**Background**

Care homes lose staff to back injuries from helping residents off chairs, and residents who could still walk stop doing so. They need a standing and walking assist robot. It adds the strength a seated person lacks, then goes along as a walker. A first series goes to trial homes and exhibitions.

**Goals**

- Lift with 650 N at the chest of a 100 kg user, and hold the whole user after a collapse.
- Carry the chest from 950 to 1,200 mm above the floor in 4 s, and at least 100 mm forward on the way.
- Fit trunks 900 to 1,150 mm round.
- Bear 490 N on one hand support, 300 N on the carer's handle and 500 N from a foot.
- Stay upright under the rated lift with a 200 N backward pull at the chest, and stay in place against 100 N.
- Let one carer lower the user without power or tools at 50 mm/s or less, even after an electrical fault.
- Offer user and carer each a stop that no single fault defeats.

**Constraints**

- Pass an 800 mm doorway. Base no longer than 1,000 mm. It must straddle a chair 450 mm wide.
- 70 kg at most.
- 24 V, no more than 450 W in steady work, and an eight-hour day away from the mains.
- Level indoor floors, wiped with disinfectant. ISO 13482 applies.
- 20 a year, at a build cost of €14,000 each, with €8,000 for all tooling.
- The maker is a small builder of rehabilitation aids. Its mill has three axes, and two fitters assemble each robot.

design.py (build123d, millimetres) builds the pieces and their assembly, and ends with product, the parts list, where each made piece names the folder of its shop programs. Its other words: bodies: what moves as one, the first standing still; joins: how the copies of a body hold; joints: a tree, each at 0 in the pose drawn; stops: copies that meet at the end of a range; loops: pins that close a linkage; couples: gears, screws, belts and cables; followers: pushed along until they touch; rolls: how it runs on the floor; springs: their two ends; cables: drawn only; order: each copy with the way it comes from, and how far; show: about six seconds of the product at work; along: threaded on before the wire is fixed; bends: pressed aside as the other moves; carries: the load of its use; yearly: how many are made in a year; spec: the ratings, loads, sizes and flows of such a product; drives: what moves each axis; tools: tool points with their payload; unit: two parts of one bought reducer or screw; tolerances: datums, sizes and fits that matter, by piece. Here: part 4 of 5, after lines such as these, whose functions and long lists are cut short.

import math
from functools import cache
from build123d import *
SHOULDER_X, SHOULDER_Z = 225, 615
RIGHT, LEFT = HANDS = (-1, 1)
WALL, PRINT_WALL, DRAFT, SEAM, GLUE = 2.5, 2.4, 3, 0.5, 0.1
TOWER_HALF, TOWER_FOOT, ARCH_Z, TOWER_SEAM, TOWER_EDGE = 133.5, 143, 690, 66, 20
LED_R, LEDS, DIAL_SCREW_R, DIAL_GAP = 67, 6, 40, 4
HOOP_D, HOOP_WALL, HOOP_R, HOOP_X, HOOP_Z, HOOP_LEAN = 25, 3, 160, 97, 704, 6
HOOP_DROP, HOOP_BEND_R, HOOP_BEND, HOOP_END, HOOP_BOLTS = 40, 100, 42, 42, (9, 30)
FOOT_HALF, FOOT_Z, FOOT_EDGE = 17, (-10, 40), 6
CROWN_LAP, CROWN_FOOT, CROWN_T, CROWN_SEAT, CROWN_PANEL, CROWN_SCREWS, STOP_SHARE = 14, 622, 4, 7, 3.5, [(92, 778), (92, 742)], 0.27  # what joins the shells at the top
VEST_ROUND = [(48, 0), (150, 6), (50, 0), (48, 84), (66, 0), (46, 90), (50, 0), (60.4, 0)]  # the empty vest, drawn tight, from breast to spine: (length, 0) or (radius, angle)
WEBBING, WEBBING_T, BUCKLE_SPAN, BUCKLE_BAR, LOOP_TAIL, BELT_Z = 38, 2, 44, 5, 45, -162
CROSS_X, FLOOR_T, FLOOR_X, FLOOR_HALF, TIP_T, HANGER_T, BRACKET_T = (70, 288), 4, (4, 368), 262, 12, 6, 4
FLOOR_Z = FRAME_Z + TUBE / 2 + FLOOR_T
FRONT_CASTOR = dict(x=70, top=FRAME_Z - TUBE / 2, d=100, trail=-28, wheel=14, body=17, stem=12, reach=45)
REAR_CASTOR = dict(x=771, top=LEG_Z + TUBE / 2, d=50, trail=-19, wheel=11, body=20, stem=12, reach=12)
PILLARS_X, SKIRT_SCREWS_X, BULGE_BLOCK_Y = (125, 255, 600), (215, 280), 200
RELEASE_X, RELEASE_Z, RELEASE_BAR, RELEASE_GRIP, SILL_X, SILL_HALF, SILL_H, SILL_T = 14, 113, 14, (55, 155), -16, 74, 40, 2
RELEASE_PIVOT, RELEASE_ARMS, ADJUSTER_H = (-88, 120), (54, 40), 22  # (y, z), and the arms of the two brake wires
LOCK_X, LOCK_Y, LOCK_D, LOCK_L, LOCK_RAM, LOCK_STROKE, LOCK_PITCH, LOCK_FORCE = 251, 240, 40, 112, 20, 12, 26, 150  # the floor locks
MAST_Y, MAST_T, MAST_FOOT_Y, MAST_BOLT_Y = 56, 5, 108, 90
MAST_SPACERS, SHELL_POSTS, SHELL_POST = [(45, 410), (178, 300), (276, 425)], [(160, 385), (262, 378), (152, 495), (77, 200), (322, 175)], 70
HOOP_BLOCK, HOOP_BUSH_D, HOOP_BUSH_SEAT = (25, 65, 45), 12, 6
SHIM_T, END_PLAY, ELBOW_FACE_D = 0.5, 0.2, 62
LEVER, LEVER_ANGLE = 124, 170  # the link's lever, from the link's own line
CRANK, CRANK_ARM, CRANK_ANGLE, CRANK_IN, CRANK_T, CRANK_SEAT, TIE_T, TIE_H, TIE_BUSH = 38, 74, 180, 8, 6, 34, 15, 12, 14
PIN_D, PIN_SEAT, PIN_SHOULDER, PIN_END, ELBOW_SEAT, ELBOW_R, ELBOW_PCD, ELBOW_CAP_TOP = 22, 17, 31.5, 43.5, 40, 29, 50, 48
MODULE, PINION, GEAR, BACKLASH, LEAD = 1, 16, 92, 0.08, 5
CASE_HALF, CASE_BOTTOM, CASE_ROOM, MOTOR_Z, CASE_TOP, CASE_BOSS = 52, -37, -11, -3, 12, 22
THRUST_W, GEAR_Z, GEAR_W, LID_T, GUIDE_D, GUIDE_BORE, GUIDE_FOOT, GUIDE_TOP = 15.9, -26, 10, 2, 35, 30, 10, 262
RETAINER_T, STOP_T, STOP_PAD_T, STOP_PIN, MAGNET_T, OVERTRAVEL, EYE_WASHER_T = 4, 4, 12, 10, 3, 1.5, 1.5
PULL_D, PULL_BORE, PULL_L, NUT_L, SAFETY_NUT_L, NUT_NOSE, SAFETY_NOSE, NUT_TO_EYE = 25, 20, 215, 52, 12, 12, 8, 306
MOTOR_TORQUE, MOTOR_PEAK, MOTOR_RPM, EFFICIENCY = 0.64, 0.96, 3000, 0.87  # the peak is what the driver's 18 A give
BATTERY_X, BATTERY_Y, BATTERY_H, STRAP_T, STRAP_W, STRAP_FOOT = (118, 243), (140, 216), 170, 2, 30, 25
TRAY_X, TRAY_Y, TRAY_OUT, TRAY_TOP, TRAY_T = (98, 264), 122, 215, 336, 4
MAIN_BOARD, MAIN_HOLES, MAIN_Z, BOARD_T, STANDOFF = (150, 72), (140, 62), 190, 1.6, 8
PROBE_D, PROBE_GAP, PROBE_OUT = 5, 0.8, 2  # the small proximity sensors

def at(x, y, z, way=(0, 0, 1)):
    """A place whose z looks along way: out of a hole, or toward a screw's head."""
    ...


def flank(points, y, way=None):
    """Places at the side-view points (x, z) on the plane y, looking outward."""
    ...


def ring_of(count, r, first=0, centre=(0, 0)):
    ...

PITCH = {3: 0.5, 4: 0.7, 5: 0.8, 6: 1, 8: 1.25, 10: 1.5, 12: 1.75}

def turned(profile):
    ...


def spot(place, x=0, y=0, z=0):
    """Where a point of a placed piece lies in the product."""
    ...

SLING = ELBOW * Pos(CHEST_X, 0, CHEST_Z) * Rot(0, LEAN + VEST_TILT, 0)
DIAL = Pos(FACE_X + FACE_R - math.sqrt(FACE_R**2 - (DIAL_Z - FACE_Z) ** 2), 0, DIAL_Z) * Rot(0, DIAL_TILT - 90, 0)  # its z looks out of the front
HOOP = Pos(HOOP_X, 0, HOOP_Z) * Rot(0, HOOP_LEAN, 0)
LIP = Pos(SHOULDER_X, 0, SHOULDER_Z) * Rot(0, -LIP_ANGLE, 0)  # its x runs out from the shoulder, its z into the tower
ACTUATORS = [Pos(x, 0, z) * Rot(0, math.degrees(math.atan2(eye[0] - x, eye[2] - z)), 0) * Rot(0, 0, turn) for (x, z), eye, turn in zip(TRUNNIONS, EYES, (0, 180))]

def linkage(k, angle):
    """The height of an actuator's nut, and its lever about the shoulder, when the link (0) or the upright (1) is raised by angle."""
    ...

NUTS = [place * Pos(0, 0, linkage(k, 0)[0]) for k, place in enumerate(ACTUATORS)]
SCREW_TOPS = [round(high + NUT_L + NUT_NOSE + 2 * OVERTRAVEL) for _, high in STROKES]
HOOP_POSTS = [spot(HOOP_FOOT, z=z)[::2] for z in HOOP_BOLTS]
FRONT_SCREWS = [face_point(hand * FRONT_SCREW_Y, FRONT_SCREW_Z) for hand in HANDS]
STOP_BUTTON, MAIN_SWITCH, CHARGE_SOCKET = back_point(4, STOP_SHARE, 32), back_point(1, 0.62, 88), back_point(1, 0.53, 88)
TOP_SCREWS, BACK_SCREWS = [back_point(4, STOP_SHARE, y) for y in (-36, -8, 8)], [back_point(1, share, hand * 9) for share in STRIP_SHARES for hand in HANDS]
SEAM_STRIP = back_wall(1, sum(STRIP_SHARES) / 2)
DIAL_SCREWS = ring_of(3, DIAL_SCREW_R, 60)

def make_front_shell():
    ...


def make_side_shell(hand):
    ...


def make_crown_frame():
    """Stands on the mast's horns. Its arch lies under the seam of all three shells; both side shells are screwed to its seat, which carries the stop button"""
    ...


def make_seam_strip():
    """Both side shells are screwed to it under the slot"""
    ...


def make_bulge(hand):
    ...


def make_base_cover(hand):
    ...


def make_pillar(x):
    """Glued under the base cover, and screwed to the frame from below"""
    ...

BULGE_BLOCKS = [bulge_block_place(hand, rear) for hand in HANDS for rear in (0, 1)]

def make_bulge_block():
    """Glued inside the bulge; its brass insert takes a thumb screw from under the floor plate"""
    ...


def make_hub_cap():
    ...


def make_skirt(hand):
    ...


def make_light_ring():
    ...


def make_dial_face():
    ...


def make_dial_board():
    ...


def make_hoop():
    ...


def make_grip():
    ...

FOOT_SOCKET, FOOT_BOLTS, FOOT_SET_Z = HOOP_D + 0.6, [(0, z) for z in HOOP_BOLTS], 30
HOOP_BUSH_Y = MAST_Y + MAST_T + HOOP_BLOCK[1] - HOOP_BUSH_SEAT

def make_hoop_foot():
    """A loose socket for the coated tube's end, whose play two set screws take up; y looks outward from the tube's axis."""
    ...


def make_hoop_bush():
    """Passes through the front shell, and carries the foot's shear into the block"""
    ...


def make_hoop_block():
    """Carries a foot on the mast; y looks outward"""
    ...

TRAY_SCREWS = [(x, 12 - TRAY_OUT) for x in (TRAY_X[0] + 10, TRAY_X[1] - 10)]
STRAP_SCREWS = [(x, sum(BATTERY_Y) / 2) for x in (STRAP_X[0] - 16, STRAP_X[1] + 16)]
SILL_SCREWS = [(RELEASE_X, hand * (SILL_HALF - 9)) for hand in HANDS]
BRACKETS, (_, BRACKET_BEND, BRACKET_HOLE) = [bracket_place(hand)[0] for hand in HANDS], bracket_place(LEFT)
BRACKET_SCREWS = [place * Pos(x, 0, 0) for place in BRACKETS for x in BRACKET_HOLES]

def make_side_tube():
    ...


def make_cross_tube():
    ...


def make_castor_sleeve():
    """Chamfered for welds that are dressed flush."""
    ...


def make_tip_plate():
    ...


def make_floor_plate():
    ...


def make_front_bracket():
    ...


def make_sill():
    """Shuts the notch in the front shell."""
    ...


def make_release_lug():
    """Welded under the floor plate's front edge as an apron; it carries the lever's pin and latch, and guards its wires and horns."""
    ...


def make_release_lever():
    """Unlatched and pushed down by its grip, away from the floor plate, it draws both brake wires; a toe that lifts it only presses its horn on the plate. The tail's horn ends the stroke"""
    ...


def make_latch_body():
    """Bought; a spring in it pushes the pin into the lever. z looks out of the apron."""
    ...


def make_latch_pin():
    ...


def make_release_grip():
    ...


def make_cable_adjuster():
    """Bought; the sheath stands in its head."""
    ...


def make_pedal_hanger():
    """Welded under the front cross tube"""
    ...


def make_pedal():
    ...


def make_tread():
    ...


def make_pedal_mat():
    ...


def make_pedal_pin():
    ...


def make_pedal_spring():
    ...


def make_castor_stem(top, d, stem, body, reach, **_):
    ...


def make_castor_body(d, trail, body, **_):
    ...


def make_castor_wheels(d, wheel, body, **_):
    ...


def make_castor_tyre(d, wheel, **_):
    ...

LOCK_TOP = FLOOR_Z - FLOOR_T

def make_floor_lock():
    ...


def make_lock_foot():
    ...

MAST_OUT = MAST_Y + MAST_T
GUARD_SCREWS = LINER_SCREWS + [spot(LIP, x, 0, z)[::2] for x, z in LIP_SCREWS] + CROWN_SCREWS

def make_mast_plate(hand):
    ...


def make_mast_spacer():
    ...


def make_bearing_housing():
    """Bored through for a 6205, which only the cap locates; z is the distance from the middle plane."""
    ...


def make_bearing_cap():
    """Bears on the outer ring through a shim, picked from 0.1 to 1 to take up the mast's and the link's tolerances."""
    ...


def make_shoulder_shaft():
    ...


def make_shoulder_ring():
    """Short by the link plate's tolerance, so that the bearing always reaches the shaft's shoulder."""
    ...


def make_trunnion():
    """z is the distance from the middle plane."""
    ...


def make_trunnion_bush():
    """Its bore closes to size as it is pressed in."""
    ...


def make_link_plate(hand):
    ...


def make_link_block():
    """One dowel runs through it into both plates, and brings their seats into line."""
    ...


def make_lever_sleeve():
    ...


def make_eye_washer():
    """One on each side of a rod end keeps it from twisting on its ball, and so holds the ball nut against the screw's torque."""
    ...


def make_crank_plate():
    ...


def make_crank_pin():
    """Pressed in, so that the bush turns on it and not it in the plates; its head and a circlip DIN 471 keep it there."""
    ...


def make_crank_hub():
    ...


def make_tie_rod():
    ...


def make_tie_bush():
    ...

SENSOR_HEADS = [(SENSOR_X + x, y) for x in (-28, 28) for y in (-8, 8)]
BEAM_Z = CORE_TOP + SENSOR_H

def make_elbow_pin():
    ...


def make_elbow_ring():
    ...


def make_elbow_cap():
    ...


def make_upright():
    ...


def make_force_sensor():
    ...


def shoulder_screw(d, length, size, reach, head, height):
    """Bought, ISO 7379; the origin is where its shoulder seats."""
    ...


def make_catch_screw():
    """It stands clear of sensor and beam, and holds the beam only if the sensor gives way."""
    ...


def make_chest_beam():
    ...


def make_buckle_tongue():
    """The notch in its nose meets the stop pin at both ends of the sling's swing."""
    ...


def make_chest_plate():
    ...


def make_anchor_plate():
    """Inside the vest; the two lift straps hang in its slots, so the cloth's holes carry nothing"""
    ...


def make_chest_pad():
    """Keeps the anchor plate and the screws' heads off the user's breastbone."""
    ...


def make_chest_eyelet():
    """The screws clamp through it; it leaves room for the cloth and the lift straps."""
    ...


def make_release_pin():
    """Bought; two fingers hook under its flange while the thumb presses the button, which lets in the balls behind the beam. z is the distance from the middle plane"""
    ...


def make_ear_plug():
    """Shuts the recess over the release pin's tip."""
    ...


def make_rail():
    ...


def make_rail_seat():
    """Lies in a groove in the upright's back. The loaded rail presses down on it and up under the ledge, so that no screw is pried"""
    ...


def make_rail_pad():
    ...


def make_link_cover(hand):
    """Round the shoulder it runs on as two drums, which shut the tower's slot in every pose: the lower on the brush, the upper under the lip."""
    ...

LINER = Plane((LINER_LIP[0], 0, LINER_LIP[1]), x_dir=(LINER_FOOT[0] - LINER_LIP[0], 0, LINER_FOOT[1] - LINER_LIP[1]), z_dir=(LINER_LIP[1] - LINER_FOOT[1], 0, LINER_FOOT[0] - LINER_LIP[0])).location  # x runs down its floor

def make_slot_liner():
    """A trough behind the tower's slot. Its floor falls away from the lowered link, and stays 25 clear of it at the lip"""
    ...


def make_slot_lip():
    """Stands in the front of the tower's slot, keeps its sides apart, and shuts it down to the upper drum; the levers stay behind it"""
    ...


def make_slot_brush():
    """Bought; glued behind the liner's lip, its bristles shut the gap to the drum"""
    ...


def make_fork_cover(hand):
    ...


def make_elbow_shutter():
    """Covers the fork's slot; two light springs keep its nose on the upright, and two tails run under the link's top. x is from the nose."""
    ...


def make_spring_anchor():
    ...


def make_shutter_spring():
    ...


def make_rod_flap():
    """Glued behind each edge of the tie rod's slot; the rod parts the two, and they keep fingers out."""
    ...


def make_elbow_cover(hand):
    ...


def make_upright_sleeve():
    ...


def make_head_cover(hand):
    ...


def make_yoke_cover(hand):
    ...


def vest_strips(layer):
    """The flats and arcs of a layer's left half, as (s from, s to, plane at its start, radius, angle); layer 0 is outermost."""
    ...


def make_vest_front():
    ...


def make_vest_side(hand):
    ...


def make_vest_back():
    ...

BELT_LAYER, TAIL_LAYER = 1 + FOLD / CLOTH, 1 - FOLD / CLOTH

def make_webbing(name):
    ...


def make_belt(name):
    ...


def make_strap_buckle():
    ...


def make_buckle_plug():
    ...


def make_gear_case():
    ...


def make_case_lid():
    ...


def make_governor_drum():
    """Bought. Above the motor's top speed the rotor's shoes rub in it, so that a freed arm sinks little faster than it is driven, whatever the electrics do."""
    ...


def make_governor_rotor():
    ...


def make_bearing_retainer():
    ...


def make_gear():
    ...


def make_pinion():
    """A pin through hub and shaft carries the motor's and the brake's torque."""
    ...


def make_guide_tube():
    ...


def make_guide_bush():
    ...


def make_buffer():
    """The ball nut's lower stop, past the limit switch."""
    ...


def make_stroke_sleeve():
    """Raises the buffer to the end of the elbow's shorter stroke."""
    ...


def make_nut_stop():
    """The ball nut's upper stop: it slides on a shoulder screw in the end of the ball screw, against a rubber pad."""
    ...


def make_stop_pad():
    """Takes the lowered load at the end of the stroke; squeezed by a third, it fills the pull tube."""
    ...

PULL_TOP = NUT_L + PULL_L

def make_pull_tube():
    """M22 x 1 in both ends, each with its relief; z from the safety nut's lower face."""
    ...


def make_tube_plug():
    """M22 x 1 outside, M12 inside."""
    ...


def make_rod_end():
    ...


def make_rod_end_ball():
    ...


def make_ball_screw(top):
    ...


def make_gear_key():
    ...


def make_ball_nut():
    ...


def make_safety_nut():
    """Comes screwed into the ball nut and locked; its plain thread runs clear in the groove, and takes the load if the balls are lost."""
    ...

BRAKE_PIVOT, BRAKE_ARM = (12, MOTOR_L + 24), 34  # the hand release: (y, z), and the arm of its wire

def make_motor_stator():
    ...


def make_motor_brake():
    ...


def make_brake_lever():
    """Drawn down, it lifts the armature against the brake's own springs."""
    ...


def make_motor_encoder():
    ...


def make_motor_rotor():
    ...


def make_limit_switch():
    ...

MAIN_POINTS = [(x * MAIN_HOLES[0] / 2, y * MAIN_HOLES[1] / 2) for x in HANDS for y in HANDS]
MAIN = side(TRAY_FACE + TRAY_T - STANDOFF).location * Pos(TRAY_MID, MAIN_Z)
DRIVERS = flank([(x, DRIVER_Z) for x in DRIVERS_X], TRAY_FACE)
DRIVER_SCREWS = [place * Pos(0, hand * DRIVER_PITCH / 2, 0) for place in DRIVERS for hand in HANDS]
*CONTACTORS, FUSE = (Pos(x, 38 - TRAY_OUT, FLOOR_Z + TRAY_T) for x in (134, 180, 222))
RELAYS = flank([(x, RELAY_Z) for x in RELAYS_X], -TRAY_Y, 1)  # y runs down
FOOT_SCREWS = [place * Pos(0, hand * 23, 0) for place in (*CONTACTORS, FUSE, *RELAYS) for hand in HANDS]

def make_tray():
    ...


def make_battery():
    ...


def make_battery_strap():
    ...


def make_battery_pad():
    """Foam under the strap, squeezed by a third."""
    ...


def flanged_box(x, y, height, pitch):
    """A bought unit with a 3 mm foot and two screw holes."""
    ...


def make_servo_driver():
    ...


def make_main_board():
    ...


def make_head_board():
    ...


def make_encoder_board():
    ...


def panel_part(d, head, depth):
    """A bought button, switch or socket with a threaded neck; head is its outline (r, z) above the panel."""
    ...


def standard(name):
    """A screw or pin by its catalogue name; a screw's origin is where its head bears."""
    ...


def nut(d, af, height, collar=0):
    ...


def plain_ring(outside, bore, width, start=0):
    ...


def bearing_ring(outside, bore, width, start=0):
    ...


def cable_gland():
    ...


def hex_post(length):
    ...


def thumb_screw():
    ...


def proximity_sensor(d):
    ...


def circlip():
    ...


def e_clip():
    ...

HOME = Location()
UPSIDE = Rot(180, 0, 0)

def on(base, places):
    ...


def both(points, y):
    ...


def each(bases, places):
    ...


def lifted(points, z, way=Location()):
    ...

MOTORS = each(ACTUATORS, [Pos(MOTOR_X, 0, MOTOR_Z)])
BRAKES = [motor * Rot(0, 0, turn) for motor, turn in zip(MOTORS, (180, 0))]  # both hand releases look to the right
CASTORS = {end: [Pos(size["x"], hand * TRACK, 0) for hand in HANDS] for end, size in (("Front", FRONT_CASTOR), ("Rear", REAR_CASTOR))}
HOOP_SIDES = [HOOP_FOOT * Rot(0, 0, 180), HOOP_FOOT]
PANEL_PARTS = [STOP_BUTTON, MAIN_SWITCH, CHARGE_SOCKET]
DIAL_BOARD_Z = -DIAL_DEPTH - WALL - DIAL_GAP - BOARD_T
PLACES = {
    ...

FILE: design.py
    "Back belt": [SLING * vest_strips(BELT_LAYER)[7][2].location * Pos(VEST_ROUND[7][0], BELT_Z)],
    "Liner screw": both(GUARD_SCREWS, MAST_OUT),
    "Crown frame": [HOME],
    "Seam strip": [SEAM_STRIP],
    "Seam screw": TOP_SCREWS + BACK_SCREWS,
    "Slot liner": [LINER],
    "Slot brush": [LINER],
    "Slot lip": [LIP],
    "Shell post": both(SHELL_POSTS, MAST_OUT),
    "Shell washer": both(SHELL_POSTS, TOWER_HALF),
    "Shell screw": both(SHELL_POSTS, TOWER_HALF + 1.2),
    "Hub cap": both([(SHOULDER_X, SHOULDER_Z)], TOWER_HALF),
    "Bulge block": BULGE_BLOCKS,
    "Block insert": each(BULGE_BLOCKS, [UPSIDE]),
    "Block screw": each(BULGE_BLOCKS, [Pos(0, 0, -FLOOR_T) * UPSIDE]),
    "Front bracket": BRACKETS,
    "Front screw": FRONT_SCREWS,
    "Floor screw": each(BRACKET_SCREWS, [Pos(0, 0, BRACKET_T)]) + lifted(TRAY_SCREWS, FLOOR_Z + TRAY_T) + lifted(STRAP_SCREWS, FLOOR_Z + STRAP_T) + lifted(SILL_SCREWS, FLOOR_Z + SILL_T),
    "Light ring": [DIAL],
    "Dial face": [DIAL],
    "Dial board": [DIAL * Pos(0, 0, DIAL_BOARD_Z)],
    "Dial spacer": on(DIAL, lifted(DIAL_SCREWS, DIAL_BOARD_Z + BOARD_T)),
    "Dial screw": on(DIAL, lifted(DIAL_SCREWS, DIAL_BOARD_Z, UPSIDE)),
    "Hoop": [HOOP],
    "Grip": [HOOP, HOOP * Rot(0, 0, 180)],
    "Hoop block": each(HOOP_SIDES, [Pos(0, MAST_OUT + HOOP_BLOCK[1] / 2, sum(HOOP_BOLTS) / 2)]),
    "Hoop block screw": flank(HOOP_POSTS, -MAST_Y, LEFT) + flank(HOOP_POSTS, MAST_Y, RIGHT),
    "Hoop bush": both(HOOP_POSTS, HOOP_BUSH_Y),
    "Hoop foot": each(HOOP_SIDES, [Pos(0, HOOP_R, 0)]),
    "Hoop screw": both(HOOP_POSTS, HOOP_R + FOOT_HALF),
    "Hoop set screw": each(HOOP_SIDES, [at(way * (HOOP_D / 2 + 5), HOOP_R, FOOT_SET_Z, (way, 0, 0)) for way in (-1, 1)]),
    "Main board": [MAIN],
    "Standoff": on(MAIN, lifted(MAIN_POINTS, -STANDOFF)),
    "Board screw": on(MAIN, lifted(MAIN_POINTS, BOARD_T)),
    "Servo driver": DRIVERS,
    "Contactor": CONTACTORS,
    "Shorting relay": RELAYS,
    "Fuse holder": [FUSE],
    "Tray screw": each(DRIVER_SCREWS + FOOT_SCREWS, [Pos(0, 0, 3)]),
    "Stop button": [STOP_BUTTON],
    "Main switch": [MAIN_SWITCH],
    "Charge socket": [CHARGE_SOCKET],
    "Panel nut": [place * Pos(0, 0, -WALL - seat) * UPSIDE for place, seat in zip(PANEL_PARTS, (CROWN_PANEL, 0, 0))],
}

STANDARD = {
    "ISO4762 M3x5": ["Encoder screw"],
    "ISO4762 M4x12": ["Motor screw"],
    "ISO4762 M5x25": ["Housing screw"],
    "ISO4762 M6x20": ["Sensor screw"],
    "ISO4762 M6x35": ["Beam screw"],
    "ISO4762 M8x20": ["Spacer screw", "Hoop block screw"],
    "ISO4762 M10x25": ["Mast bolt"],
    "ISO4762 M12x40": ["Crank bolt"],
    "ISO4762 M12x90": ["Lever bolt"],
    "ISO7380 M3x6": ["Board screw"],
    "ISO7380 M3x8": ["Skirt screw"],
    "ISO7380 M3x12": ["Elbow cap screw", "Head board screw"],
    "ISO7380 M4x8": ["Front screw", "Tray screw", "Floor screw"],
    "ISO7380 M4x10": ["Lid screw"],
    "ISO7380 M4x12": ["Sleeve screw", "Governor screw"],
    "ISO7380 M5x10": ["Trunnion screw"],
    "ISO7380 M5x12": ["Shell screw"],
    "ISO7380 M6x6": ["Spring screw"],
    "ISO7380 M6x16": ["Lock screw"],
    "ISO7380 M6x25": ["Chest screw"],
    "ISO7380 M6x70": ["Hoop screw"],
    "ISO7380 M8x30": ["Rail screw"],
    "ISO7380 M8x45": ["Seat screw"],
    "ISO10642 M4x12": ["Retainer screw"],
    "ISO10642 M6x25": ["Link screw"],
    "ISO4026 M4x5": ["Guide set screw"],
    "ISO4026 M5x5": ["Hoop set screw"],
    "ISO4026 M6x10": ["Elbow set screw"],
    "ISO4026 M6x12": ["Shaft set screw"],
    "TAPPING 2.9x16": ["Dial screw"],
    "TAPPING 3.5x13": ["Link cover screw", "Upright cover screw", "Liner screw", "Seam screw"],
    "TAPPING 3.5x38": ["Pillar screw"],
    "TAPPING 4.2x13": ["Tread screw"],
    "ISO2338 8x10": ["Mast dowel"],
    "ISO8734 3x12": ["Pinion pin"],
    "ISO8734 6x36": ["Sling stop pin"],
    "ISO8734 8x10": ["Pedal stop pin"],
    "ISO8734 8x36": ["Crank dowel"],
    "ISO8734 8x80": ["Link dowel"],
    "ISO8734 12x45": ["Tie pin"],
    "ISO8734 16x80": ["Elbow stop pin"],
}
SIZE_OF = {role: size for size, roles in STANDARD.items() for role in roles}


def copies(name, piece=None):
    piece = standard(SIZE_OF[name]) if piece is None else piece
    return [place * piece for place in PLACES[name]]


if __name__ == "__main__":
    assembly = Compound(children=[
        *copies("Side tube", make_side_tube()),  # Side tube
        *copies("Cross tube", make_cross_tube()),  # Cross tube
        *copies("Castor sleeve", make_castor_sleeve()),  # Castor sleeve
        *copies("Tip plate", make_tip_plate()),  # Tip plate
        *copies("Pedal hanger", make_pedal_hanger()),  # Pedal hanger
        *copies("Floor plate", make_floor_plate()),  # Floor plate
        *copies("Release lug", make_release_lug()),  # Release lug
        *copies("Front castor stem", make_castor_stem(**FRONT_CASTOR)),  # Front castor stem
        *copies("Front castor body", make_castor_body(**FRONT_CASTOR)),  # Front castor body
        *copies("Front castor wheels", make_castor_wheels(**FRONT_CASTOR)),  # Front castor wheels
        *copies("Front castor tyre", make_castor_tyre(**FRONT_CASTOR)),  # Front castor tyre
        *copies("Castor nut", nut(12, 18, 10.8, 3.6)),  # Castor nut
        *copies("Rear castor stem", make_castor_stem(**REAR_CASTOR)),  # Rear castor stem
        *copies("Rear castor body", make_castor_body(**REAR_CASTOR)),  # Rear castor body
        *copies("Rear castor wheels", make_castor_wheels(**REAR_CASTOR)),  # Rear castor wheels
        *copies("Rear castor tyre", make_castor_tyre(**REAR_CASTOR)),  # Rear castor tyre
        *copies("Pedal", make_pedal()),  # Pedal
        *copies("Tread", make_tread()),  # Tread
        *copies("Tread screw"),  # Tread screw
        *copies("Pedal mat", make_pedal_mat()),  # Pedal mat
        *copies("Pedal pin", make_pedal_pin()),  # Pedal pin
        *copies("Pedal clip", e_clip()),  # Pedal clip
        *copies("Pedal stop pin"),  # Pedal stop pin
        *copies("Pedal spring", make_pedal_spring()),  # Pedal spring
        *copies("Spring screw"),  # Spring screw
        *copies("Sensor nut", nut(8, 13, 4)),  # Sensor nut
        *copies("Pedal sensor", proximity_sensor(8)),  # Pedal sensor
        *copies("Release lever", make_release_lever()),  # Release lever
        *copies("Release grip", make_release_grip()),  # Release grip
        *copies("Latch body", make_latch_body()),  # Latch body
        *copies("Latch pin", make_latch_pin()),  # Latch pin
        *copies("Release sensor", proximity_sensor(PROBE_D)),  # Release sensor
        *copies("Release sensor nut", nut(PROBE_D, 7, 2.5)),  # Release sensor nut
        *copies("Floor lock", make_floor_lock()),  # Floor lock
        *copies("Lock foot", make_lock_foot()),  # Lock foot
        *copies("Lock screw"),  # Lock screw
        *copies("Sill", make_sill()),  # Sill
        *copies("Cable adjuster", make_cable_adjuster()),  # Cable adjuster
        *copies("Adjuster nut", nut(6, 10, 3.2)),  # Adjuster nut
        *copies("Right mast plate", make_mast_plate(RIGHT)),  # Right mast plate
        *copies("Left mast plate", make_mast_plate(LEFT)),  # Left mast plate
        *copies("Mast dowel"),  # Mast dowel
        *copies("Mast bolt"),  # Mast bolt
        *copies("Mast nut", nut(10, 16, 8.4, 3)),  # Mast nut
        *copies("Mast spacer", make_mast_spacer()),  # Mast spacer
        *copies("Spacer screw"),  # Spacer screw
        *copies("Bearing housing", make_bearing_housing()),  # Bearing housing
        *copies("Shoulder outer ring", bearing_ring(52, 33.7, 15)),  # Shoulder outer ring
        *copies("Shoulder inner ring", bearing_ring(33.6, 25, 15)),  # Shoulder inner ring
        *copies("Shim", plain_ring(51.9, 42, SHIM_T)),  # Shim
        *copies("Bearing cap", make_bearing_cap()),  # Bearing cap
        *copies("Housing screw"),  # Housing screw
        *copies("Shoulder shaft", make_shoulder_shaft()),  # Shoulder shaft
        *copies("Shoulder ring", make_shoulder_ring()),  # Shoulder ring
        *copies("Shaft set screw"),  # Shaft set screw
        *copies("Encoder magnet", turned([(0, 0), (3, 0, 0.2), (3, 3, 0.2), (0, 3)])),  # Encoder magnet
        *copies("Encoder board", make_encoder_board()),  # Encoder board
        *copies("Encoder screw"),  # Encoder screw
        *copies("Trunnion", make_trunnion()),  # Trunnion
        *copies("Trunnion screw"),  # Trunnion screw
        *copies("Trunnion bush", make_trunnion_bush()),  # Trunnion bush
        *copies("Gear case", make_gear_case()),  # Gear case
        *copies("Thrust outer ring", bearing_ring(32, 19.6, THRUST_W, CASE_ROOM)),  # Thrust outer ring
        *copies("Thrust inner ring", bearing_ring(19.5, 12, THRUST_W, CASE_ROOM)),  # Thrust inner ring
        *copies("Bearing retainer", make_bearing_retainer()),  # Bearing retainer
        *copies("Retainer screw"),  # Retainer screw
        *copies("Ball screw", make_ball_screw(SCREW_TOPS[0])),  # Ball screw
        *copies("Short ball screw", make_ball_screw(SCREW_TOPS[1])),  # Short ball screw
        *copies("Ball nut", make_ball_nut()),  # Ball nut
        *copies("Safety nut", make_safety_nut()),  # Safety nut
        *copies("Nut stop", make_nut_stop()),  # Nut stop
        *copies("Stop pad", make_stop_pad()),  # Stop pad
        *copies("Nut stop screw", shoulder_screw(STOP_PIN, STOP_T + STOP_PAD_T, 8, 13, 16, 7)),  # Nut stop screw
        *copies("Gear key", make_gear_key()),  # Gear key
        *copies("Gear", make_gear()),  # Gear
        *copies("Gear nut", nut(12, 19, 8)),  # Gear nut
        *copies("Motor stator", make_motor_stator()),  # Motor stator
        *copies("Motor brake", make_motor_brake()),  # Motor brake
        *copies("Brake lever", make_brake_lever()),  # Brake lever
        *copies("Motor encoder", make_motor_encoder()),  # Motor encoder
        *copies("Motor rotor", make_motor_rotor()),  # Motor rotor
        *copies("Pinion", make_pinion()),  # Pinion
        *copies("Pinion pin"),  # Pinion pin
        *copies("Motor screw"),  # Motor screw
        *copies("Case lid", make_case_lid()),  # Case lid
        *copies("Lid screw"),  # Lid screw
        *copies("Governor drum", make_governor_drum()),  # Governor drum
        *copies("Governor rotor", make_governor_rotor()),  # Governor rotor
        *copies("Governor screw"),  # Governor screw
        *copies("Pull tube", make_pull_tube()),  # Pull tube
        *copies("Ram magnet", plain_ring(GUIDE_BORE - 1, PULL_D + 0.1, MAGNET_T, NUT_L)),  # Ram magnet
        *copies("Guide tube", make_guide_tube()),  # Guide tube
        *copies("Guide set screw"),  # Guide set screw
        *copies("Limit switch", make_limit_switch()),  # Limit switch
        *copies("Buffer", make_buffer()),  # Buffer
        *copies("Stroke sleeve", make_stroke_sleeve()),  # Stroke sleeve
        *copies("Guide bush", make_guide_bush()),  # Guide bush
        *copies("Tube plug", make_tube_plug()),  # Tube plug
        *copies("Rod end nut", nut(12, 18, 6)),  # Rod end nut
        *copies("Rod end", make_rod_end()),  # Rod end
        *copies("Rod end ball", make_rod_end_ball()),  # Rod end ball
        *copies("Right link plate", make_link_plate(RIGHT)),  # Right link plate
        *copies("Left link plate", make_link_plate(LEFT)),  # Left link plate
        *copies("Link block", make_link_block()),  # Link block
        *copies("Link screw"),  # Link screw
        *copies("Link dowel"),  # Link dowel
        *copies("Lever sleeve", make_lever_sleeve()),  # Lever sleeve
        *copies("Eye washer", make_eye_washer()),  # Eye washer
        *copies("Lever bolt"),  # Lever bolt
        *copies("Lever nut", nut(12, 18, 6)),  # Lever nut
        *copies("Crank plate", make_crank_plate()),  # Crank plate
        *copies("Crank hub", make_crank_hub()),  # Crank hub
        *copies("Crank bolt"),  # Crank bolt
        *copies("Crank nut", nut(12, 19, 8.3, 3.7)),  # Crank nut
        *copies("Crank pin", make_crank_pin()),  # Crank pin
        *copies("Crank clip", circlip()),  # Crank clip
        *copies("Crank dowel"),  # Crank dowel
        *copies("Elbow stop pin"),  # Elbow stop pin
        *copies("Elbow sensor", proximity_sensor(PROBE_D)),  # Elbow sensor
        *copies("Elbow sensor nut", nut(PROBE_D, 7, 2.5)),  # Elbow sensor nut
        *copies("Tie rod", make_tie_rod()),  # Tie rod
        *copies("Tie bush", make_tie_bush()),  # Tie bush
        *copies("Tie pin"),  # Tie pin
        *copies("Elbow pin", make_elbow_pin()),  # Elbow pin
        *copies("Elbow ring", make_elbow_ring()),  # Elbow ring
        *copies("Elbow set screw"),  # Elbow set screw
        *copies("Elbow outer ring", bearing_ring(ELBOW_SEAT, 25.1, 12)),  # Elbow outer ring
        *copies("Elbow inner ring", bearing_ring(25, PIN_SEAT, 12)),  # Elbow inner ring
        *copies("Elbow cap", make_elbow_cap()),  # Elbow cap
        *copies("Elbow cap screw"),  # Elbow cap screw
        *copies("Right link cover", make_link_cover(RIGHT)),  # Right link cover
        *copies("Left link cover", make_link_cover(LEFT)),  # Left link cover
        *copies("Right fork cover", make_fork_cover(RIGHT)),  # Right fork cover
        *copies("Left fork cover", make_fork_cover(LEFT)),  # Left fork cover
        *copies("Link cover screw"),  # Link cover screw
        *copies("Elbow shutter", make_elbow_shutter()),  # Elbow shutter
        *copies("Shutter spring", make_shutter_spring()),  # Shutter spring
        *copies("Spring anchor", make_spring_anchor()),  # Spring anchor
        *copies("Slot liner", make_slot_liner()),  # Slot liner
        *copies("Slot brush", make_slot_brush()),  # Slot brush
        *copies("Slot lip", make_slot_lip()),  # Slot lip
        *copies("Crown frame", make_crown_frame()),  # Crown frame
        *copies("Liner screw"),  # Liner screw
        *copies("Upright", make_upright()),  # Upright
        *copies("Right elbow cover", make_elbow_cover(RIGHT)),  # Right elbow cover
        *copies("Left elbow cover", make_elbow_cover(LEFT)),  # Left elbow cover
        *copies("Rod flap", make_rod_flap()),  # Rod flap
        *copies("Rail seat", make_rail_seat()),  # Rail seat
        *copies("Seat screw"),  # Seat screw
        *copies("Rail", make_rail()),  # Rail
        *copies("Rail screw"),  # Rail screw
        *copies("Head spacer", plain_ring(6, 3.2, DIAL_GAP)),  # Head spacer
        *copies("Head board", make_head_board()),  # Head board
        *copies("Head board screw"),  # Head board screw
        *copies("Upright sleeve", make_upright_sleeve()),  # Upright sleeve
        *copies("Sleeve screw"),  # Sleeve screw
        *copies("Rail pad", make_rail_pad()),  # Rail pad
        *copies("Force sensor", make_force_sensor()),  # Force sensor
        *copies("Sensor screw"),  # Sensor screw
        *copies("Chest beam", make_chest_beam()),  # Chest beam
        *copies("Beam screw"),  # Beam screw
        *copies("Catch screw", make_catch_screw()),  # Catch screw
        *copies("Sling stop pin"),  # Sling stop pin
        *copies("Right head cover", make_head_cover(RIGHT)),  # Right head cover
        *copies("Left head cover", make_head_cover(LEFT)),  # Left head cover
        *copies("Button", panel_part(12, [(7.5, 0), (7.5, 2), (5, 2), (5, 3.5)], 14)),  # Button
        *copies("Button nut", nut(12, 14, 2.5)),  # Button nut
        *copies("Chest stop button", panel_part(16, [(11, 0), (11, 5), (8, 5), (8, 10), (14.5, 10), (14.5, 16), (10, 20)], 28)),  # Chest stop button
        *copies("Chest stop nut", nut(16, 19, 4)),  # Chest stop nut
        *copies("Right yoke cover", make_yoke_cover(RIGHT)),  # Right yoke cover
        *copies("Left yoke cover", make_yoke_cover(LEFT)),  # Left yoke cover
        *copies("Upright cover screw"),  # Upright cover screw
        *copies("Release pin", make_release_pin()),  # Release pin
        *copies("Ear plug", make_ear_plug()),  # Ear plug
        *copies("Buckle tongue", make_buckle_tongue()),  # Buckle tongue
        *copies("Chest plate", make_chest_plate()),  # Chest plate

        *copies("Anchor plate", make_anchor_plate()),  # Anchor plate
        *copies("Chest eyelet", make_chest_eyelet()),  # Chest eyelet
        *copies("Chest screw"),  # Chest screw
        *copies("Chest pad", make_chest_pad()),  # Chest pad
        *copies("Vest front", make_vest_front()),  # Vest front
        *copies("Right vest side", make_vest_side(RIGHT)),  # Right vest side
        *copies("Left vest side", make_vest_side(LEFT)),  # Left vest side
        *copies("Vest back", make_vest_back()),  # Vest back
        *copies("Webbing", make_webbing("shoulder")),  # Webbing
        *copies("Buckle loop", make_webbing("loop")),  # Buckle loop
        *copies("Lift strap", make_webbing("lift")),  # Lift strap
        *copies("Front belt", make_belt("front")),  # Front belt
        *copies("Back belt", make_belt("back")),  # Back belt
        *copies("Strap buckle", make_strap_buckle()),  # Strap buckle
        *copies("Buckle plug", make_buckle_plug()),  # Buckle plug
        *copies("Tray", make_tray()),  # Tray
        *copies("Standoff", plain_ring(4.2, 3, STANDOFF)),  # Standoff
        *copies("Main board", make_main_board()),  # Main board
        *copies("Board screw"),  # Board screw
        *copies("Servo driver", make_servo_driver()),  # Servo driver
        *copies("Contactor", flanged_box(36, 34, 44, 46)),  # Contactor
        *copies("Shorting relay", flanged_box(36, 34, 44, 46)),  # Shorting relay
        *copies("Fuse holder", flanged_box(22, 34, 26, 46)),  # Fuse holder
        *copies("Tray screw"),  # Tray screw
        *copies("Battery", make_battery()),  # Battery
        *copies("Battery strap", make_battery_strap()),  # Battery strap
        *copies("Battery pad", make_battery_pad()),  # Battery pad
        *copies("Cable gland", cable_gland()),  # Cable gland
        *copies("Floor screw"),  # Floor screw
        *copies("Shell post", hex_post(SHELL_POST)),  # Shell post
        *copies("Right side shell", make_side_shell(RIGHT)),  # Right side shell
        *copies("Left side shell", make_side_shell(LEFT)),  # Left side shell
        *copies("Shell washer", plain_ring(15, 5.3, 1.2)),  # Shell washer
        *copies("Shell screw"),  # Shell screw
        *copies("Seam strip", make_seam_strip()),  # Seam strip
        *copies("Seam screw"),  # Seam screw
        *copies("Hub cap", make_hub_cap()),  # Hub cap
        *copies("Stop button", panel_part(22, [(15, 0), (15, 8), (10, 8), (10, 12), (19, 12), (19, 17), (13, 22)], 36)),  # Stop button
        *copies("Main switch", panel_part(22, [(14.5, 0), (14.5, 5), (10, 5), (10, 8)], 36)),  # Main switch
        *copies("Charge socket", panel_part(22, [(14.5, 0), (14.5, 4), (9.5, 4), (9.5, 1)], 24)),  # Charge socket
        *copies("Panel nut", nut(22, 26, 4)),  # Panel nut
        *copies("Front bracket", make_front_bracket()),  # Front bracket
        *copies("Front shell", make_front_shell()),  # Front shell
        *copies("Front screw"),  # Front screw
        *copies("Light ring", make_light_ring()),  # Light ring
        *copies("Dial face", make_dial_face()),  # Dial face
        *copies("Dial spacer", plain_ring(6, 3.2, DIAL_GAP)),  # Dial spacer
        *copies("Dial board", make_dial_board()),  # Dial board
        *copies("Dial screw"),  # Dial screw
        *copies("Right skirt", make_skirt(RIGHT)),  # Right skirt
        *copies("Left skirt", make_skirt(LEFT)),  # Left skirt
        *copies("Skirt screw"),  # Skirt screw
        *copies("Right base cover", make_base_cover(RIGHT)),  # Right base cover
        *copies("Left base cover", make_base_cover(LEFT)),  # Left base cover
        *copies("Front pillar", make_pillar(PILLARS_X[0])),  # Front pillar
        *copies("Middle pillar", make_pillar(PILLARS_X[1])),  # Middle pillar
        *copies("Rear pillar", make_pillar(PILLARS_X[2])),  # Rear pillar
        *copies("Pillar screw"),  # Pillar screw
        *copies("Right bulge", make_bulge(RIGHT)),  # Right bulge
        *copies("Left bulge", make_bulge(LEFT)),  # Left bulge
        *copies("Bulge block", make_bulge_block()),  # Bulge block
        *copies("Block insert", plain_ring(5, 4, 8, -8)),  # Block insert
        *copies("Block screw", thumb_screw()),  # Block screw
        *copies("Hoop block", make_hoop_block()),  # Hoop block
        *copies("Hoop block screw"),  # Hoop block screw
        *copies("Hoop bush", make_hoop_bush()),  # Hoop bush
        *copies("Hoop foot", make_hoop_foot()),  # Hoop foot
        *copies("Hoop", make_hoop()),  # Hoop
        *copies("Grip", make_grip()),  # Grip
        *copies("Hoop screw"),  # Hoop screw
        *copies("Hoop set screw"),  # Hoop set screw
    ])


# ---------------------------------------------------------------- the product
def every(*names):
    """All copies of these pieces; (name, numbers) picks some."""
    picks = [(n, range(1, len(PLACES[n]) + 1)) if isinstance(n, str) else (n[0], n[1:]) for n in names]
    return [f"{name}-{k}" for name, numbers in picks for k in numbers]


def share(k, *names):
    """The k-th half (1 or 2) of each piece's copies: one side's, or one actuator's."""
    return [f"{name}-{n + 1}" for name in names for n in range((k - 1) * len(PLACES[name]) // 2, k * len(PLACES[name]) // 2)]


def pair(name):
    return f"Right {name}", f"Left {name}"


def place_of(copy):
    name, _, k = copy.rpartition("-")
    return PLACES[name][int(k) - 1]


def direction(place, way=(0, 0, 1)):
    return [round(b - a, 6) for a, b in zip(place.position, (place * Pos(*way)).position)]


def put(names, travel, way=(0, 0, 1)):
    """Steps that bring copies along way, which is in each copy's own frame; those that come the same way share a step."""
    steps = {}
    for name in names:
        steps.setdefault(tuple(round(v, 5) + 0.0 for v in direction(place_of(name), way)), []).append(name)
    return [{"put": names, "from": list(way), "travel": travel} for way, names in steps.items()]


def bring(names, way, travel):
    return [{"put": names, "from": list(way), "travel": travel}]


def group(name, first, *steps):
    return [{"group": name, "steps": [{"put": first}, *(step for some in steps for step in some)]}]


def thread(male, d, pitch, start, end):
    return {"male": male, "d": d, "pitch": pitch, "from": list(start), "to": list(end)}


def made(material, finish, *names, **more):
    return {name: {"folder": name.lower().replace(" ", "_"), "material": material, "finish": finish, **more} for name in names}


def bought(what, finish, material, grams, *names, **more):
    return {name: {"bought": what, "finish": finish, "material": material, "grams": grams, **more} for name in names}


def castor(end, size, what, grams):
    stem = thread(True, size["stem"], PITCH[size["stem"]], (0, 0, size["top"] + size["reach"]), (0, 0, size["top"] + size["reach"] - min(size["reach"], 18)))
    return {
        **bought(what, "zinc steel", "steel", grams * size["stem"] / 70, f"{end} castor stem", threads=[stem]),
        **bought(what, "white plastic", "PA6", grams * 0.35, f"{end} castor body", f"{end} castor wheels"),
        **bought(what, "#55585a plastic", "PA6", grams * 0.05, f"{end} castor tyre"),
    }


def ball_screw(name, top, grams):
    return bought(BALL_SCREW, "steel", "steel", grams, name, threads=[thread(True, 12, 1, (0, 0, GEAR_Z - 8), (0, 0, GEAR_Z + 1)), thread(False, 8, 1.25, (0, 0, top), (0, 0, top - 16))])


WHITE, BLUE, STEEL, ALUMINIUM = "#f0f0f3 plastic", "#0c63c4 plastic", "mild steel S235", "aluminium 6061-T6"
MOTOR = "brushless servo motor 24 V 200 W, 0.64 Nm at 3000 rpm, 60 mm flange, 8 x 50 shaft with cross hole and flat, with encoder and 2 Nm spring-applied brake with hand release"
BALL_SCREW, THRUST, ROD_END = "ball screw 16 x 5 with machined ends, cylindrical nut 28 x 40 with nose M22 x 1, and safety nut", "double-row angular contact bearing 3201-2RS, 12 x 32 x 15.9", "rod end M12 male, 12 bore"
ROLLER, BUCKLE = "cylindrical roller bearing NJ 203, 17 x 40 x 12", "side-release safety buckle 2.5 kN for 38 mm webbing, its plug with a locking adjuster clip"
GOVERNOR = "sealed centrifugal brake 50 mm for an 8 mm shaft with flat, free to 3200 rpm, 1 Nm at 4000 rpm"
FLOOR_LOCK = f"electric floor lock: self-locking linear actuator 24 V 0.5 A, {LOCK_FORCE} N, 15 mm/s, 15 stroke, with guided ram and rubber foot"
PLUNGER = "mini index plunger M8 x 1 with 5 mm pin and return spring"
PIECES = {
    **made(STEEL, "black paint", "Side tube", "Cross tube", "Castor sleeve", "Release lug", "Release lever", *pair("mast plate")),
    **made("structural steel S355", "black paint", "Pedal hanger", "Floor plate", "Tip plate"),
    **made("structural steel S355", "zinc steel", "Pedal"),
    **made(STEEL, "zinc steel", "Front bracket", "Battery strap", "Case lid", "Bearing retainer", "Lever sleeve"),
    **made("steel C45", "zinc steel", "Pedal pin", "Hoop bush"),
    **made("steel C45", "blackened steel", "Crank plate", "Tie rod", "Gear", "Pinion", "Trunnion", "Shoulder ring", "Elbow ring", "Nut stop"),
    **made("alloy steel 42CrMo4", "steel", "Shoulder shaft", "Elbow pin", "Crank pin"),
    **made("stainless steel 304", "stainless steel", "Chest plate", "Anchor plate", "Chest eyelet"),
    **made("stainless steel 304", "stainless steel", "Pull tube", threads=[thread(False, 22, 1, (0, 0, z), (0, 0, z + dz)) for z, dz in ((NUT_L, 14), (PULL_TOP, -14))]),
    **made("steel C45", "blackened steel", "Tube plug", threads=[thread(True, 22, 1, (0, 0, PULL_TOP - 13), (0, 0, PULL_TOP - 2)), thread(False, 12, 1.75, (0, 0, PULL_TOP + 6), (0, 0, PULL_TOP - 13))]),
    **made("spring steel", "blackened steel", "Pedal spring", "Shutter spring"),
    **made("phosphor bronze", "bronze", "Trunnion bush", "Crank hub", "Guide bush"),
    **made("rubber NBR", "black rubber", "Buffer", "Stop pad", "Rod flap", "Pedal mat"),
    **made("acetal (POM)", "black plastic", "Eye washer"),
    **made(ALUMINIUM, "aluminium", "Mast spacer", "Bearing housing", "Bearing cap", "Gear case", "Guide tube", "Stroke sleeve", *pair("link plate"), "Link block", "Elbow cap", "Upright", "Chest beam", "Hoop block"),
    **made("aluminium 5052-H32", "aluminium", "Tray", "Sill"),
    **made("aluminium 7075-T6", "aluminium", "Buckle tongue"),
    **made(ALUMINIUM, "white paint", "Rail", "Rail seat", "Hoop foot"),
    **made("aluminium 6061-T4", "white paint", "Hoop"),
    **made("foam", BLUE, "Rail pad"),
    **made("foam", "#232327 plastic", "Chest pad", "Battery pad"),
    **made("ABS", WHITE, "Front shell", *pair("side shell"), *pair("base cover"), "Hub cap", "Front pillar", "Middle pillar", "Rear pillar", "Bulge block"),
    **made("PETG", WHITE, "Upright sleeve", "Elbow shutter", "Slot liner", "Slot lip", "Crown frame", "Seam strip", *(name for cover in ("link", "fork", "elbow", "head", "yoke") for name in pair(f"{cover} cover"))),
    **made("ABS", "#d3d4d3 plastic", *pair("bulge")),
    **made("PETG", BLUE, *pair("skirt")),
    **made("ABS", "#858992 plastic", "Tread"),
    **made("ABS", "#5c5c60 plastic", "Ear plug"),
    **made("ABS", "#17130f plastic", "Dial face"),
    **made("acrylic", "#5560e0 plastic", "Light ring"),
    **made("fabric", "#9aa7b0 fabric", "Vest front"),
    **made("fabric", "#232327 fabric", *pair("vest side"), "Webbing", "Buckle loop", "Lift strap", "Front belt", "Back belt"),
    **made("fabric", "#0a3c96 fabric", "Vest back"),
    **made("FR4", "green plastic", "Main board", "Dial board", "Encoder board", "Head board"),
    **{role: {"bought": size} for role, size in SIZE_OF.items() if not size.startswith("ISO8734")},
    **{role: {"bought": f"hardened dowel pin {size}", "finish": "steel", "material": "steel"} for role, size in SIZE_OF.items() if size.startswith("ISO8734")},
    **{name: {"bought": "BEARING 6205"} for name in ("Shoulder outer ring", "Shoulder inner ring")},
    **bought(ROLLER, "steel", "steel", 48, "Elbow outer ring"),
    **bought(ROLLER, "steel", "steel", 22, "Elbow inner ring"),
    "Castor nut": {"bought": "ISO7040 M12"},
    "Mast nut": {"bought": "ISO7040 M10"},
    **bought("ball screw lock nut M12 x 1, 19 across flats, 8 high, with locking screw", "blackened steel", "steel", 13, "Gear nut", threads=[thread(False, 12, 1, (0, 0, 0), (0, 0, 8))]),
    **bought("nylon-insert nut DIN 985 M12", "zinc steel", "steel", 17, "Crank nut", threads=[thread(False, 12, 1.75, (0, 0, 0), (0, 0, 12))]),
    **bought("plastic-bonded ring magnet 29 x 25.1 x 3", "black plastic", "PA6", 3, "Ram magnet"),
    "Rod end nut": {"bought": "ISO4035 M12"},
    "Lever nut": {"bought": "ISO4035 M12"},  # locks the bolt, which is screwed into the left link plate
    "Sensor nut": {"bought": "ISO4035 M8x1"},
    "Adjuster nut": {"bought": "ISO4035 M6"},
    "Block insert": {"bought": "INSERT M4x8"},
    **bought("knurled thumb screw DIN 464 M4 x 12", "zinc steel", "steel", 9, "Block screw", threads=[thread(True, 4, 0.7, (0, 0, 0), (0, 0, -12))]),
    **bought("shoulder screw ISO 7379, 12 x 60, M10", "blackened steel", "steel", 78, "Catch screw", threads=[thread(True, 10, 1.5, (0, 0, 0), (0, 0, -16))]),
    **bought("shoulder screw ISO 7379, 10 x 16, M8", "blackened steel", "steel", 24, "Nut stop screw", threads=[thread(True, 8, 1.25, (0, 0, 0), (0, 0, -13))]),
    **bought(GOVERNOR, "zinc steel", "steel", 110, "Governor drum"),
    **bought(GOVERNOR, "steel", "steel", 110, "Governor rotor"),
    **bought("Bowden cable adjuster M6", "nickel", "brass", 7, "Cable adjuster", threads=[thread(True, 6, 1, (0, 0, ADJUSTER_H - 4), (0, 0, -SILL_T - FLOOR_T - 2))]),
    **bought("shim washer DIN 988, 42 x 52 x 0.5", "steel", "steel", 3, "Shim"),
    **bought("wrapped steel bush with PTFE lining, 12 x 14 x 15", "steel", "steel", 4.5, "Tie bush"),
    **bought("nylon strip brush, 94 long, 32 high", "black plastic", "PA6", 6, "Slot brush"),
    **bought("flat PVC grip for a 14 x 3 bar, 100 long", "#b4b5b8 plastic", "PVC", 10, "Release grip"),
    "Cable gland": {"bought": "GLAND M16"},
    **bought("large washer ISO 7093, 5.3 x 15 x 1.2", "zinc steel", "steel", 1.5, "Shell washer"),
    "Pedal clip": {"bought": "DIN6799 6"},
    **bought("circlip DIN 471, 12 x 1", "blackened steel", "spring steel", 0.5, "Crank clip", flexible=True),
    "Encoder magnet": {"bought": "MAGNET 6x3"},  # magnetised across its diameter
    "Standoff": {"bought": "STANDOFF M3x8"},
    **castor("Front", FRONT_CASTOR, "twin-wheel medical swivel castor 100 mm, 100 kg, M12 stem, with foot-tab wheel lock", 620),
    **castor("Rear", REAR_CASTOR, "twin-wheel heavy-duty swivel castor 50 mm, 100 kg, M12 stem, with foot-tab wheel lock", 260),
    **bought(FLOOR_LOCK, "black paint", "aluminium", 310, "Floor lock", threads=[thread(False, 6, 1, (x, y, LOCK_TOP), (x, y, LOCK_TOP - 14)) for x, y in ring_of(2, LOCK_PITCH / 2)]),
    **bought(FLOOR_LOCK, "black paint", "steel", 110, "Lock foot"),
    **bought(PLUNGER, "blackened steel", "steel", 8, "Latch body", threads=[thread(True, 8, 1, (0, 0, 0), (0, 0, -HANGER_T))]),
    **bought(PLUNGER, "black plastic", "steel", 7, "Latch pin"),
    **bought(MOTOR, "black paint", "aluminium", 720, "Motor stator"),
    **bought(MOTOR, "black paint", "steel", 380, "Motor brake"),
    **bought(MOTOR, "zinc steel", "steel", 10, "Brake lever"),
    **bought(MOTOR, "#a02020 plastic", "PA6", 50, "Motor encoder"),
    **bought(MOTOR, "steel", "steel", 300, "Motor rotor"),
    **ball_screw("Ball screw", SCREW_TOPS[0], 395),
    **ball_screw("Short ball screw", SCREW_TOPS[1], 315),
    **bought(BALL_SCREW, "bronze", "bronze", 40, "Safety nut", threads=[thread(True, 22, 1, (0, 0, SAFETY_NUT_L + SAFETY_NOSE), (0, 0, SAFETY_NUT_L))]),
    **bought(BALL_SCREW, "steel", "steel", 140, "Ball nut", threads=[thread(True, 22, 1, (0, 0, NUT_L + NUT_NOSE), (0, 0, NUT_L)), thread(False, 22, 1, (0, 0, SAFETY_NUT_L), (0, 0, SAFETY_NUT_L + SAFETY_NOSE + 2))]),
    **bought(THRUST, "steel", "steel", 38, "Thrust outer ring"),
    **bought(THRUST, "steel", "steel", 20, "Thrust inner ring"),
    **bought(ROD_END, "zinc steel", "steel", 70, "Rod end", threads=[thread(True, 12, 1.75, (0, 0, -54), (0, 0, -21))]),
    **bought(ROD_END, "steel", "steel", 25, "Rod end ball"),
    **bought("parallel key DIN 6885, 4 x 4 x 12", "steel", "steel", 1.5, "Gear key"),
    **bought("magnetic limit switch 24 V with clamp band", "black plastic", "PA6", 12, "Limit switch"),
    **bought("inductive proximity sensor M8 x 1, 24 V", "nickel", "brass", 12, "Pedal sensor", threads=[thread(True, 8, 1, (0, 0, 0), (0, 0, 30))]),
    **bought("inductive proximity sensor M5 x 0.5, 24 V, 4 mm face, 1.5 mm range", "stainless steel", "stainless steel", 5, "Elbow sensor", "Release sensor", threads=[thread(True, PROBE_D, 0.5, (0, 0, 0), (0, 0, 30))]),
    **bought("thin nut M5 x 0.5", "stainless steel", "stainless steel", 0.5, "Elbow sensor nut", "Release sensor nut", threads=[thread(False, PROBE_D, 0.5, (0, 0, 0), (0, 0, 2.5))]),
    **bought("three-axis force sensor 3 kN, 500 Nm, 24 V, with centre bore, bridge amplifier and CAN", "stainless steel", "stainless steel", 780, "Force sensor", threads=[thread(False, 6, 1, (x, y, BEAM_Z), (x, y, BEAM_Z - 13)) for x, y in SENSOR_HEADS]),
    **bought("ball lock pin 12 mm with spool grip and push button", "#77777a paint", "stainless steel", 110, "Release pin"),
    **bought(BUCKLE, "black plastic", "acetal", 11, "Strap buckle"),
    **bought(BUCKLE, "black plastic", "acetal", 8, "Buckle plug"),
    **bought("foam grip tube 25 x 36", BLUE, "foam", 18, "Grip"),
    **bought("lithium-ion battery pack 25.2 V 12 Ah, 40 A, with protection board, thermistor and a charge port behind a diode and a 5 A fuse", "#30343a plastic", "ABS", 2400, "Battery"),
    **bought("servo driver 24 V, 12 A rated, 18 A peak, CAN, with brake output, two-channel safe torque off and power-off dynamic brake", "black paint", "aluminium", 260, "Servo driver"),
    **bought("DC contactor 24 V 50 A, with a forcibly guided mirror contact", "#404040 plastic", "PA6", 130, "Contactor"),
    **bought("power relay 24 V for flange mounting, with three changeover contacts 16 A, 30 A peak", "#404040 plastic", "PA6", 90, "Shorting relay"),
    **bought("two-way fuse holder with 30 A and 5 A blade fuses", "black plastic", "PA6", 30, "Fuse holder"),
    **bought("latching emergency stop button 22 mm, two break contacts, 24 V 3 A", "#c0281e plastic", "PA6", 45, "Stop button", threads=[thread(True, 22, 1, (0, 0, 0), (0, 0, -12))]),
    **bought("latching emergency stop button 16 mm, two break contacts, 24 V 1 A", "#c0281e plastic", "PA6", 20, "Chest stop button", threads=[thread(True, 16, 1, (0, 0, 0), (0, 0, -10))]),
    **bought("panel nut M16 x 1", "black plastic", "PA6", 1, "Chest stop nut", threads=[thread(False, 16, 1, (0, 0, 0), (0, 0, 4))]),
    **bought("latching main switch 22 mm, 24 V 5 A", "black plastic", "PA6", 35, "Main switch", threads=[thread(True, 22, 1, (0, 0, 0), (0, 0, -12))]),
    **bought("keyed charging socket 22 mm, 3 poles, 30 V 5 A", "nickel", "brass", 30, "Charge socket", threads=[thread(True, 22, 1, (0, 0, 0), (0, 0, -12))]),
    **bought("panel nut M22 x 1", "black plastic", "PA6", 2, "Panel nut", threads=[thread(False, 22, 1, (0, 0, 0), (0, 0, 4))]),
    **bought("momentary push button 12 mm, 24 V 0.1 A", BLUE, "PA6", 5, "Button", threads=[thread(True, 12, 0.75, (0, 0, 0), (0, 0, -14))]),
    **bought("panel nut M12 x 0.75", "nickel", "brass", 1, "Button nut", threads=[thread(False, 12, 0.75, (0, 0, 0), (0, 0, 2.5))]),
    **bought("nylon spacer 6 x 3.2 x 4", "white plastic", "PA6", 0.1, "Dial spacer", "Head spacer"),
    **bought("grooved pin with neck DIN 1469, 4 x 20", "steel", "steel", 2, "Spring anchor"),
    **bought(f"hexagon spacer M5 x {SHELL_POST}, male-female", "zinc steel", "steel", 29, "Shell post", threads=[thread(True, 5, 0.8, (0, 0, 0), (0, 0, -6)), thread(False, 5, 0.8, (0, 0, SHELL_POST), (0, 0, SHELL_POST - 12))]),
}

AXES = {1: "shoulder", 2: "elbow"}
LOCK_NAMES = {1: "right lock", 2: "left lock"}
SCREWS = {1: "Ball screw-1", 2: "Short ball screw-1"}
CORNERS = {(end, k): f"{end.lower()} {name}" for end in CASTORS for k, name in ((1, "right"), (2, "left"))}
BODIES = {
    "frame": ["Floor plate-1"],
    "link": every(*pair("link plate"), "Link block", "Link screw", "Lever sleeve", ("Eye washer", 1, 2), "Lever bolt", "Lever nut", ("Rod end ball", 1), "Shoulder shaft", "Shoulder ring", "Shaft set screw", "Shoulder inner ring", ("Encoder magnet", 1),
                  "Elbow stop pin", "Link dowel", "Elbow sensor", "Elbow sensor nut", "Spring anchor", "Shutter spring", "Elbow outer ring", "Elbow cap", "Elbow cap screw", ("Encoder board", 2), ("Encoder screw", 3, 4), *pair("link cover"), *pair("fork cover"), "Link cover screw"),
    "upright": every("Upright", "Tie pin", "Elbow pin", "Elbow ring", "Elbow set screw", "Elbow inner ring", ("Encoder magnet", 2), *pair("elbow cover"), "Rod flap", "Rail seat", "Seat screw", "Rail", "Rail screw", "Rail pad", "Upright sleeve", "Sleeve screw",
                     "Head spacer", "Head board", "Head board screw", "Force sensor", "Sensor screw", "Chest beam", "Beam screw", "Catch screw", "Sling stop pin", *pair("head cover"), *pair("yoke cover"), "Upright cover screw", "Button", "Button nut", "Chest stop button", "Chest stop nut", "Release pin", "Ear plug"),
    "sling": every("Buckle tongue", "Chest plate", "Anchor plate", "Chest eyelet", "Chest screw", "Chest pad", "Vest front", *pair("vest side"), "Vest back", "Webbing", "Buckle loop", "Lift strap", "Front belt", "Back belt", "Strap buckle", "Buckle plug"),
    "bell crank": every("Crank plate", "Crank hub", "Crank pin", "Crank clip", "Crank dowel", "Crank bolt", "Crank nut", ("Eye washer", 3, 4), ("Rod end ball", 2)),
    "tie rod": every("Tie rod", "Tie bush"),
    "shutter": every("Elbow shutter"),
    "pedal": every("Pedal", "Tread", "Tread screw", "Pedal mat"),
    "release lever": every("Release lever", "Release grip"),
    "release latch": every("Latch pin"),
    **{lock: share(k, "Lock foot") for k, lock in LOCK_NAMES.items()},
    **{f"{axis} actuator": share(k, "Gear case", "Trunnion bush", "Thrust outer ring", "Bearing retainer", "Retainer screw", "Motor stator", "Motor brake", "Motor encoder", "Motor screw", "Case lid", "Lid screw", "Governor drum", "Governor screw", "Guide tube", "Guide set screw", "Guide bush", "Buffer", "Limit switch") + every("Stroke sleeve") * (k == 2) for k, axis in AXES.items()},
    **{f"{axis} ram": share(k, "Ball nut", "Safety nut", "Pull tube", "Ram magnet", "Tube plug", "Rod end nut", "Rod end") for k, axis in AXES.items()},
    **{f"{axis} screw": [SCREWS[k]] + share(k, "Nut stop", "Stop pad", "Nut stop screw", "Thrust inner ring", "Gear key", "Gear", "Gear nut") for k, axis in AXES.items()},
    **{f"{axis} rotor": share(k, "Motor rotor", "Pinion", "Pinion pin", "Governor rotor") for k, axis in AXES.items()},
    **{f"{axis} brake lever": share(k, "Brake lever") for k, axis in AXES.items()},
    **{f"{corner} castor": share(k, f"{end} castor body") for (end, k), corner in CORNERS.items()},
    **{f"{corner} wheels": share(k, f"{end} castor wheels", f"{end} castor tyre") for (end, k), corner in CORNERS.items()},
}

RAISE = [0, -1, 0]  # a positive turn raises what lies behind the axis


def hinge(name, base, moves, place, axis=RAISE, **more):
    return {"name": name, "type": "hinge", "on": base, "moves": moves, "at": spot(place), "axis": axis, **more}


def slide(name, base, moves, place, way=(0, 0, 1), **more):
    return {"name": name, "type": "slide", "on": base, "moves": moves, "at": spot(place), "axis": direction(place, way), **more}


def actuator_joints(k, axis):
    case, way = ACTUATORS[k - 1], direction(ACTUATORS[k - 1])
    return [
        hinge(f"{axis} trunnion", "frame", f"{axis} actuator", case),
        slide(f"{axis} stroke", f"{axis} actuator", f"{axis} ram", NUTS[k - 1]),
        hinge(f"{axis} screw", f"{axis} actuator", f"{axis} screw", case, way),
        hinge(f"{axis} motor", f"{axis} actuator", f"{axis} rotor", MOTORS[k - 1], way),
        hinge(f"{axis} brake", f"{axis} actuator", f"{axis} brake lever", BRAKES[k - 1] * Pos(0, *BRAKE_PIVOT), direction(BRAKES[k - 1], (-1, 0, 0))),
    ]


def drive(k, joint, heaviest):
    """Torques with the lever of the pose that loads the drive most; the speed with the longest lever, where it is least."""
    ratio, longest = (GEAR / PINION * 2 * math.pi * lever / LEAD for lever in (linkage(k - 1, heaviest)[1], (LEVER, CRANK_ARM)[k - 1]))
    return {"joint": joint, "by": share(k, "Motor stator", "Motor rotor"), "rated": round(MOTOR_TORQUE * ratio * EFFICIENCY), "peak": round(MOTOR_PEAK * ratio * EFFICIENCY), "speed": round(6 * MOTOR_RPM / longest), "brake": True}


def joined(how, firsts, seconds):
    """Joins the copies of two lists in step; the shorter list's copies each take several."""
    count = max(len(firsts), len(seconds))
    return [[firsts[k * len(firsts) // count], seconds[k * len(seconds) // count], how] for k in range(count)]


# The castors' stems, the pull tubes, their plugs, and every screw in the actuators and the arm's core go in with thread locker, which has no join here
JOINS = [
    # MIG fillet welds
    *([tube, cross, "weld"] for tube in every("Side tube") for cross in every("Cross tube")),
    *joined("weld", every("Castor sleeve"), every("Side tube")),
    *joined("weld", every("Tip plate"), every("Side tube")),
    *joined("weld", every("Pedal hanger"), ["Cross tube-1"]),
    *joined("weld", ["Floor plate-1"], every("Cross tube")),
    ["Release lug-1", "Floor plate-1", "weld"],
    *joined("press", every("Pedal stop pin"), every("Pedal hanger")),
    *joined("press", every("Mast dowel"), every(*pair("mast plate"))),
    *joined("press", every("Trunnion bush"), every("Gear case")),
    *joined("press", every("Shoulder inner ring"), ["Shoulder shaft-1"]),
    *joined("press", every("Elbow inner ring"), ["Elbow pin-1"]),
    *joined("press", every("Crank plate"), ["Crank hub-1"]),
    *joined("press", ["Crank pin-1"], every("Crank plate")),
    *joined("press", ["Crank dowel-1"], every("Crank plate")),
    *joined("press", ["Elbow stop pin-1"], every(*pair("link plate"))),
    *joined("press", every("Link dowel"), every("Link block")),
    *joined("press", every("Spring anchor"), every(*pair("link plate"))),
    *joined("press", every("Pinion pin"), every("Pinion")),
    *joined("press", every("Block insert"), every("Bulge block")),
    *joined("press", every("Tie bush"), ["Tie rod-1"]),
    *joined("press", ["Tie pin-1", "Sling stop pin-1"], ["Upright-1", "Chest beam-1"]),
    *joined("press", every("Standoff"), ["Tray-1"]),
    *joined("clamp", every("Limit switch"), every("Guide tube")),
    ["Release pin-1", "Chest beam-1", "snap"],  # nothing bends: the pin's balls fall back while its button is pressed
    *joined("glue", every("Buffer", "Stroke sleeve"), ["Gear case-1", "Stroke sleeve-1", "Gear case-2"]),
    *joined("glue", every("Release grip", "Slot brush", "Ear plug"), ["Release lever-1", "Slot liner-1", "Right yoke cover-1"]),
    *joined("glue", every("Ram magnet"), every("Pull tube")),
    *joined("glue", every("Rod flap"), every(*pair("elbow cover"))),
    *joined("glue", every("Pinion"), every("Motor rotor")),
    *joined("glue", every("Encoder magnet"), ["Shoulder shaft-1", "Elbow pin-1"]),
    *joined("glue", every("Guide bush"), every("Guide tube")),
    *(join for name in ("Front pillar", "Middle pillar", "Rear pillar") for join in joined("glue", every(name), every(*pair("base cover")))),
    *joined("glue", every("Bulge block"), every(*pair("bulge"))),
    *joined("glue", every("Hub cap"), every(*pair("side shell"))),
    *joined("glue", every("Grip"), ["Hoop-1"]),
    *joined("glue", every("Rail pad", "Chest pad", "Battery pad", "Pedal mat"), ["Rail-1", "Anchor plate-1", "Battery strap-1", "Pedal-1"]),
    *joined("sew", every(*pair("vest side"), "Buckle loop", "Lift strap"), ["Vest front-1"]),
    *joined("sew", every(*pair("vest side"), "Lift strap"), ["Front belt-1"]),
    *joined("sew", every("Webbing", "Back belt"), ["Vest back-1"]),
    *joined("tie", every("Lift strap"), ["Anchor plate-1"]),  # wound round its bar; both legs are stitched to the belt
    *joined("sew", every("Buckle loop", "Front belt", "Front belt"), every("Strap buckle")),  # shut round the bar
    *joined("clamp", every("Buckle plug"), every("Webbing", "Back belt", "Back belt")),
]

UP, FRONT, TO_RIGHT, TO_LEFT = (0, 0, 1), (-1, 0, 0), (0, -1, 0), (0, 1, 0)
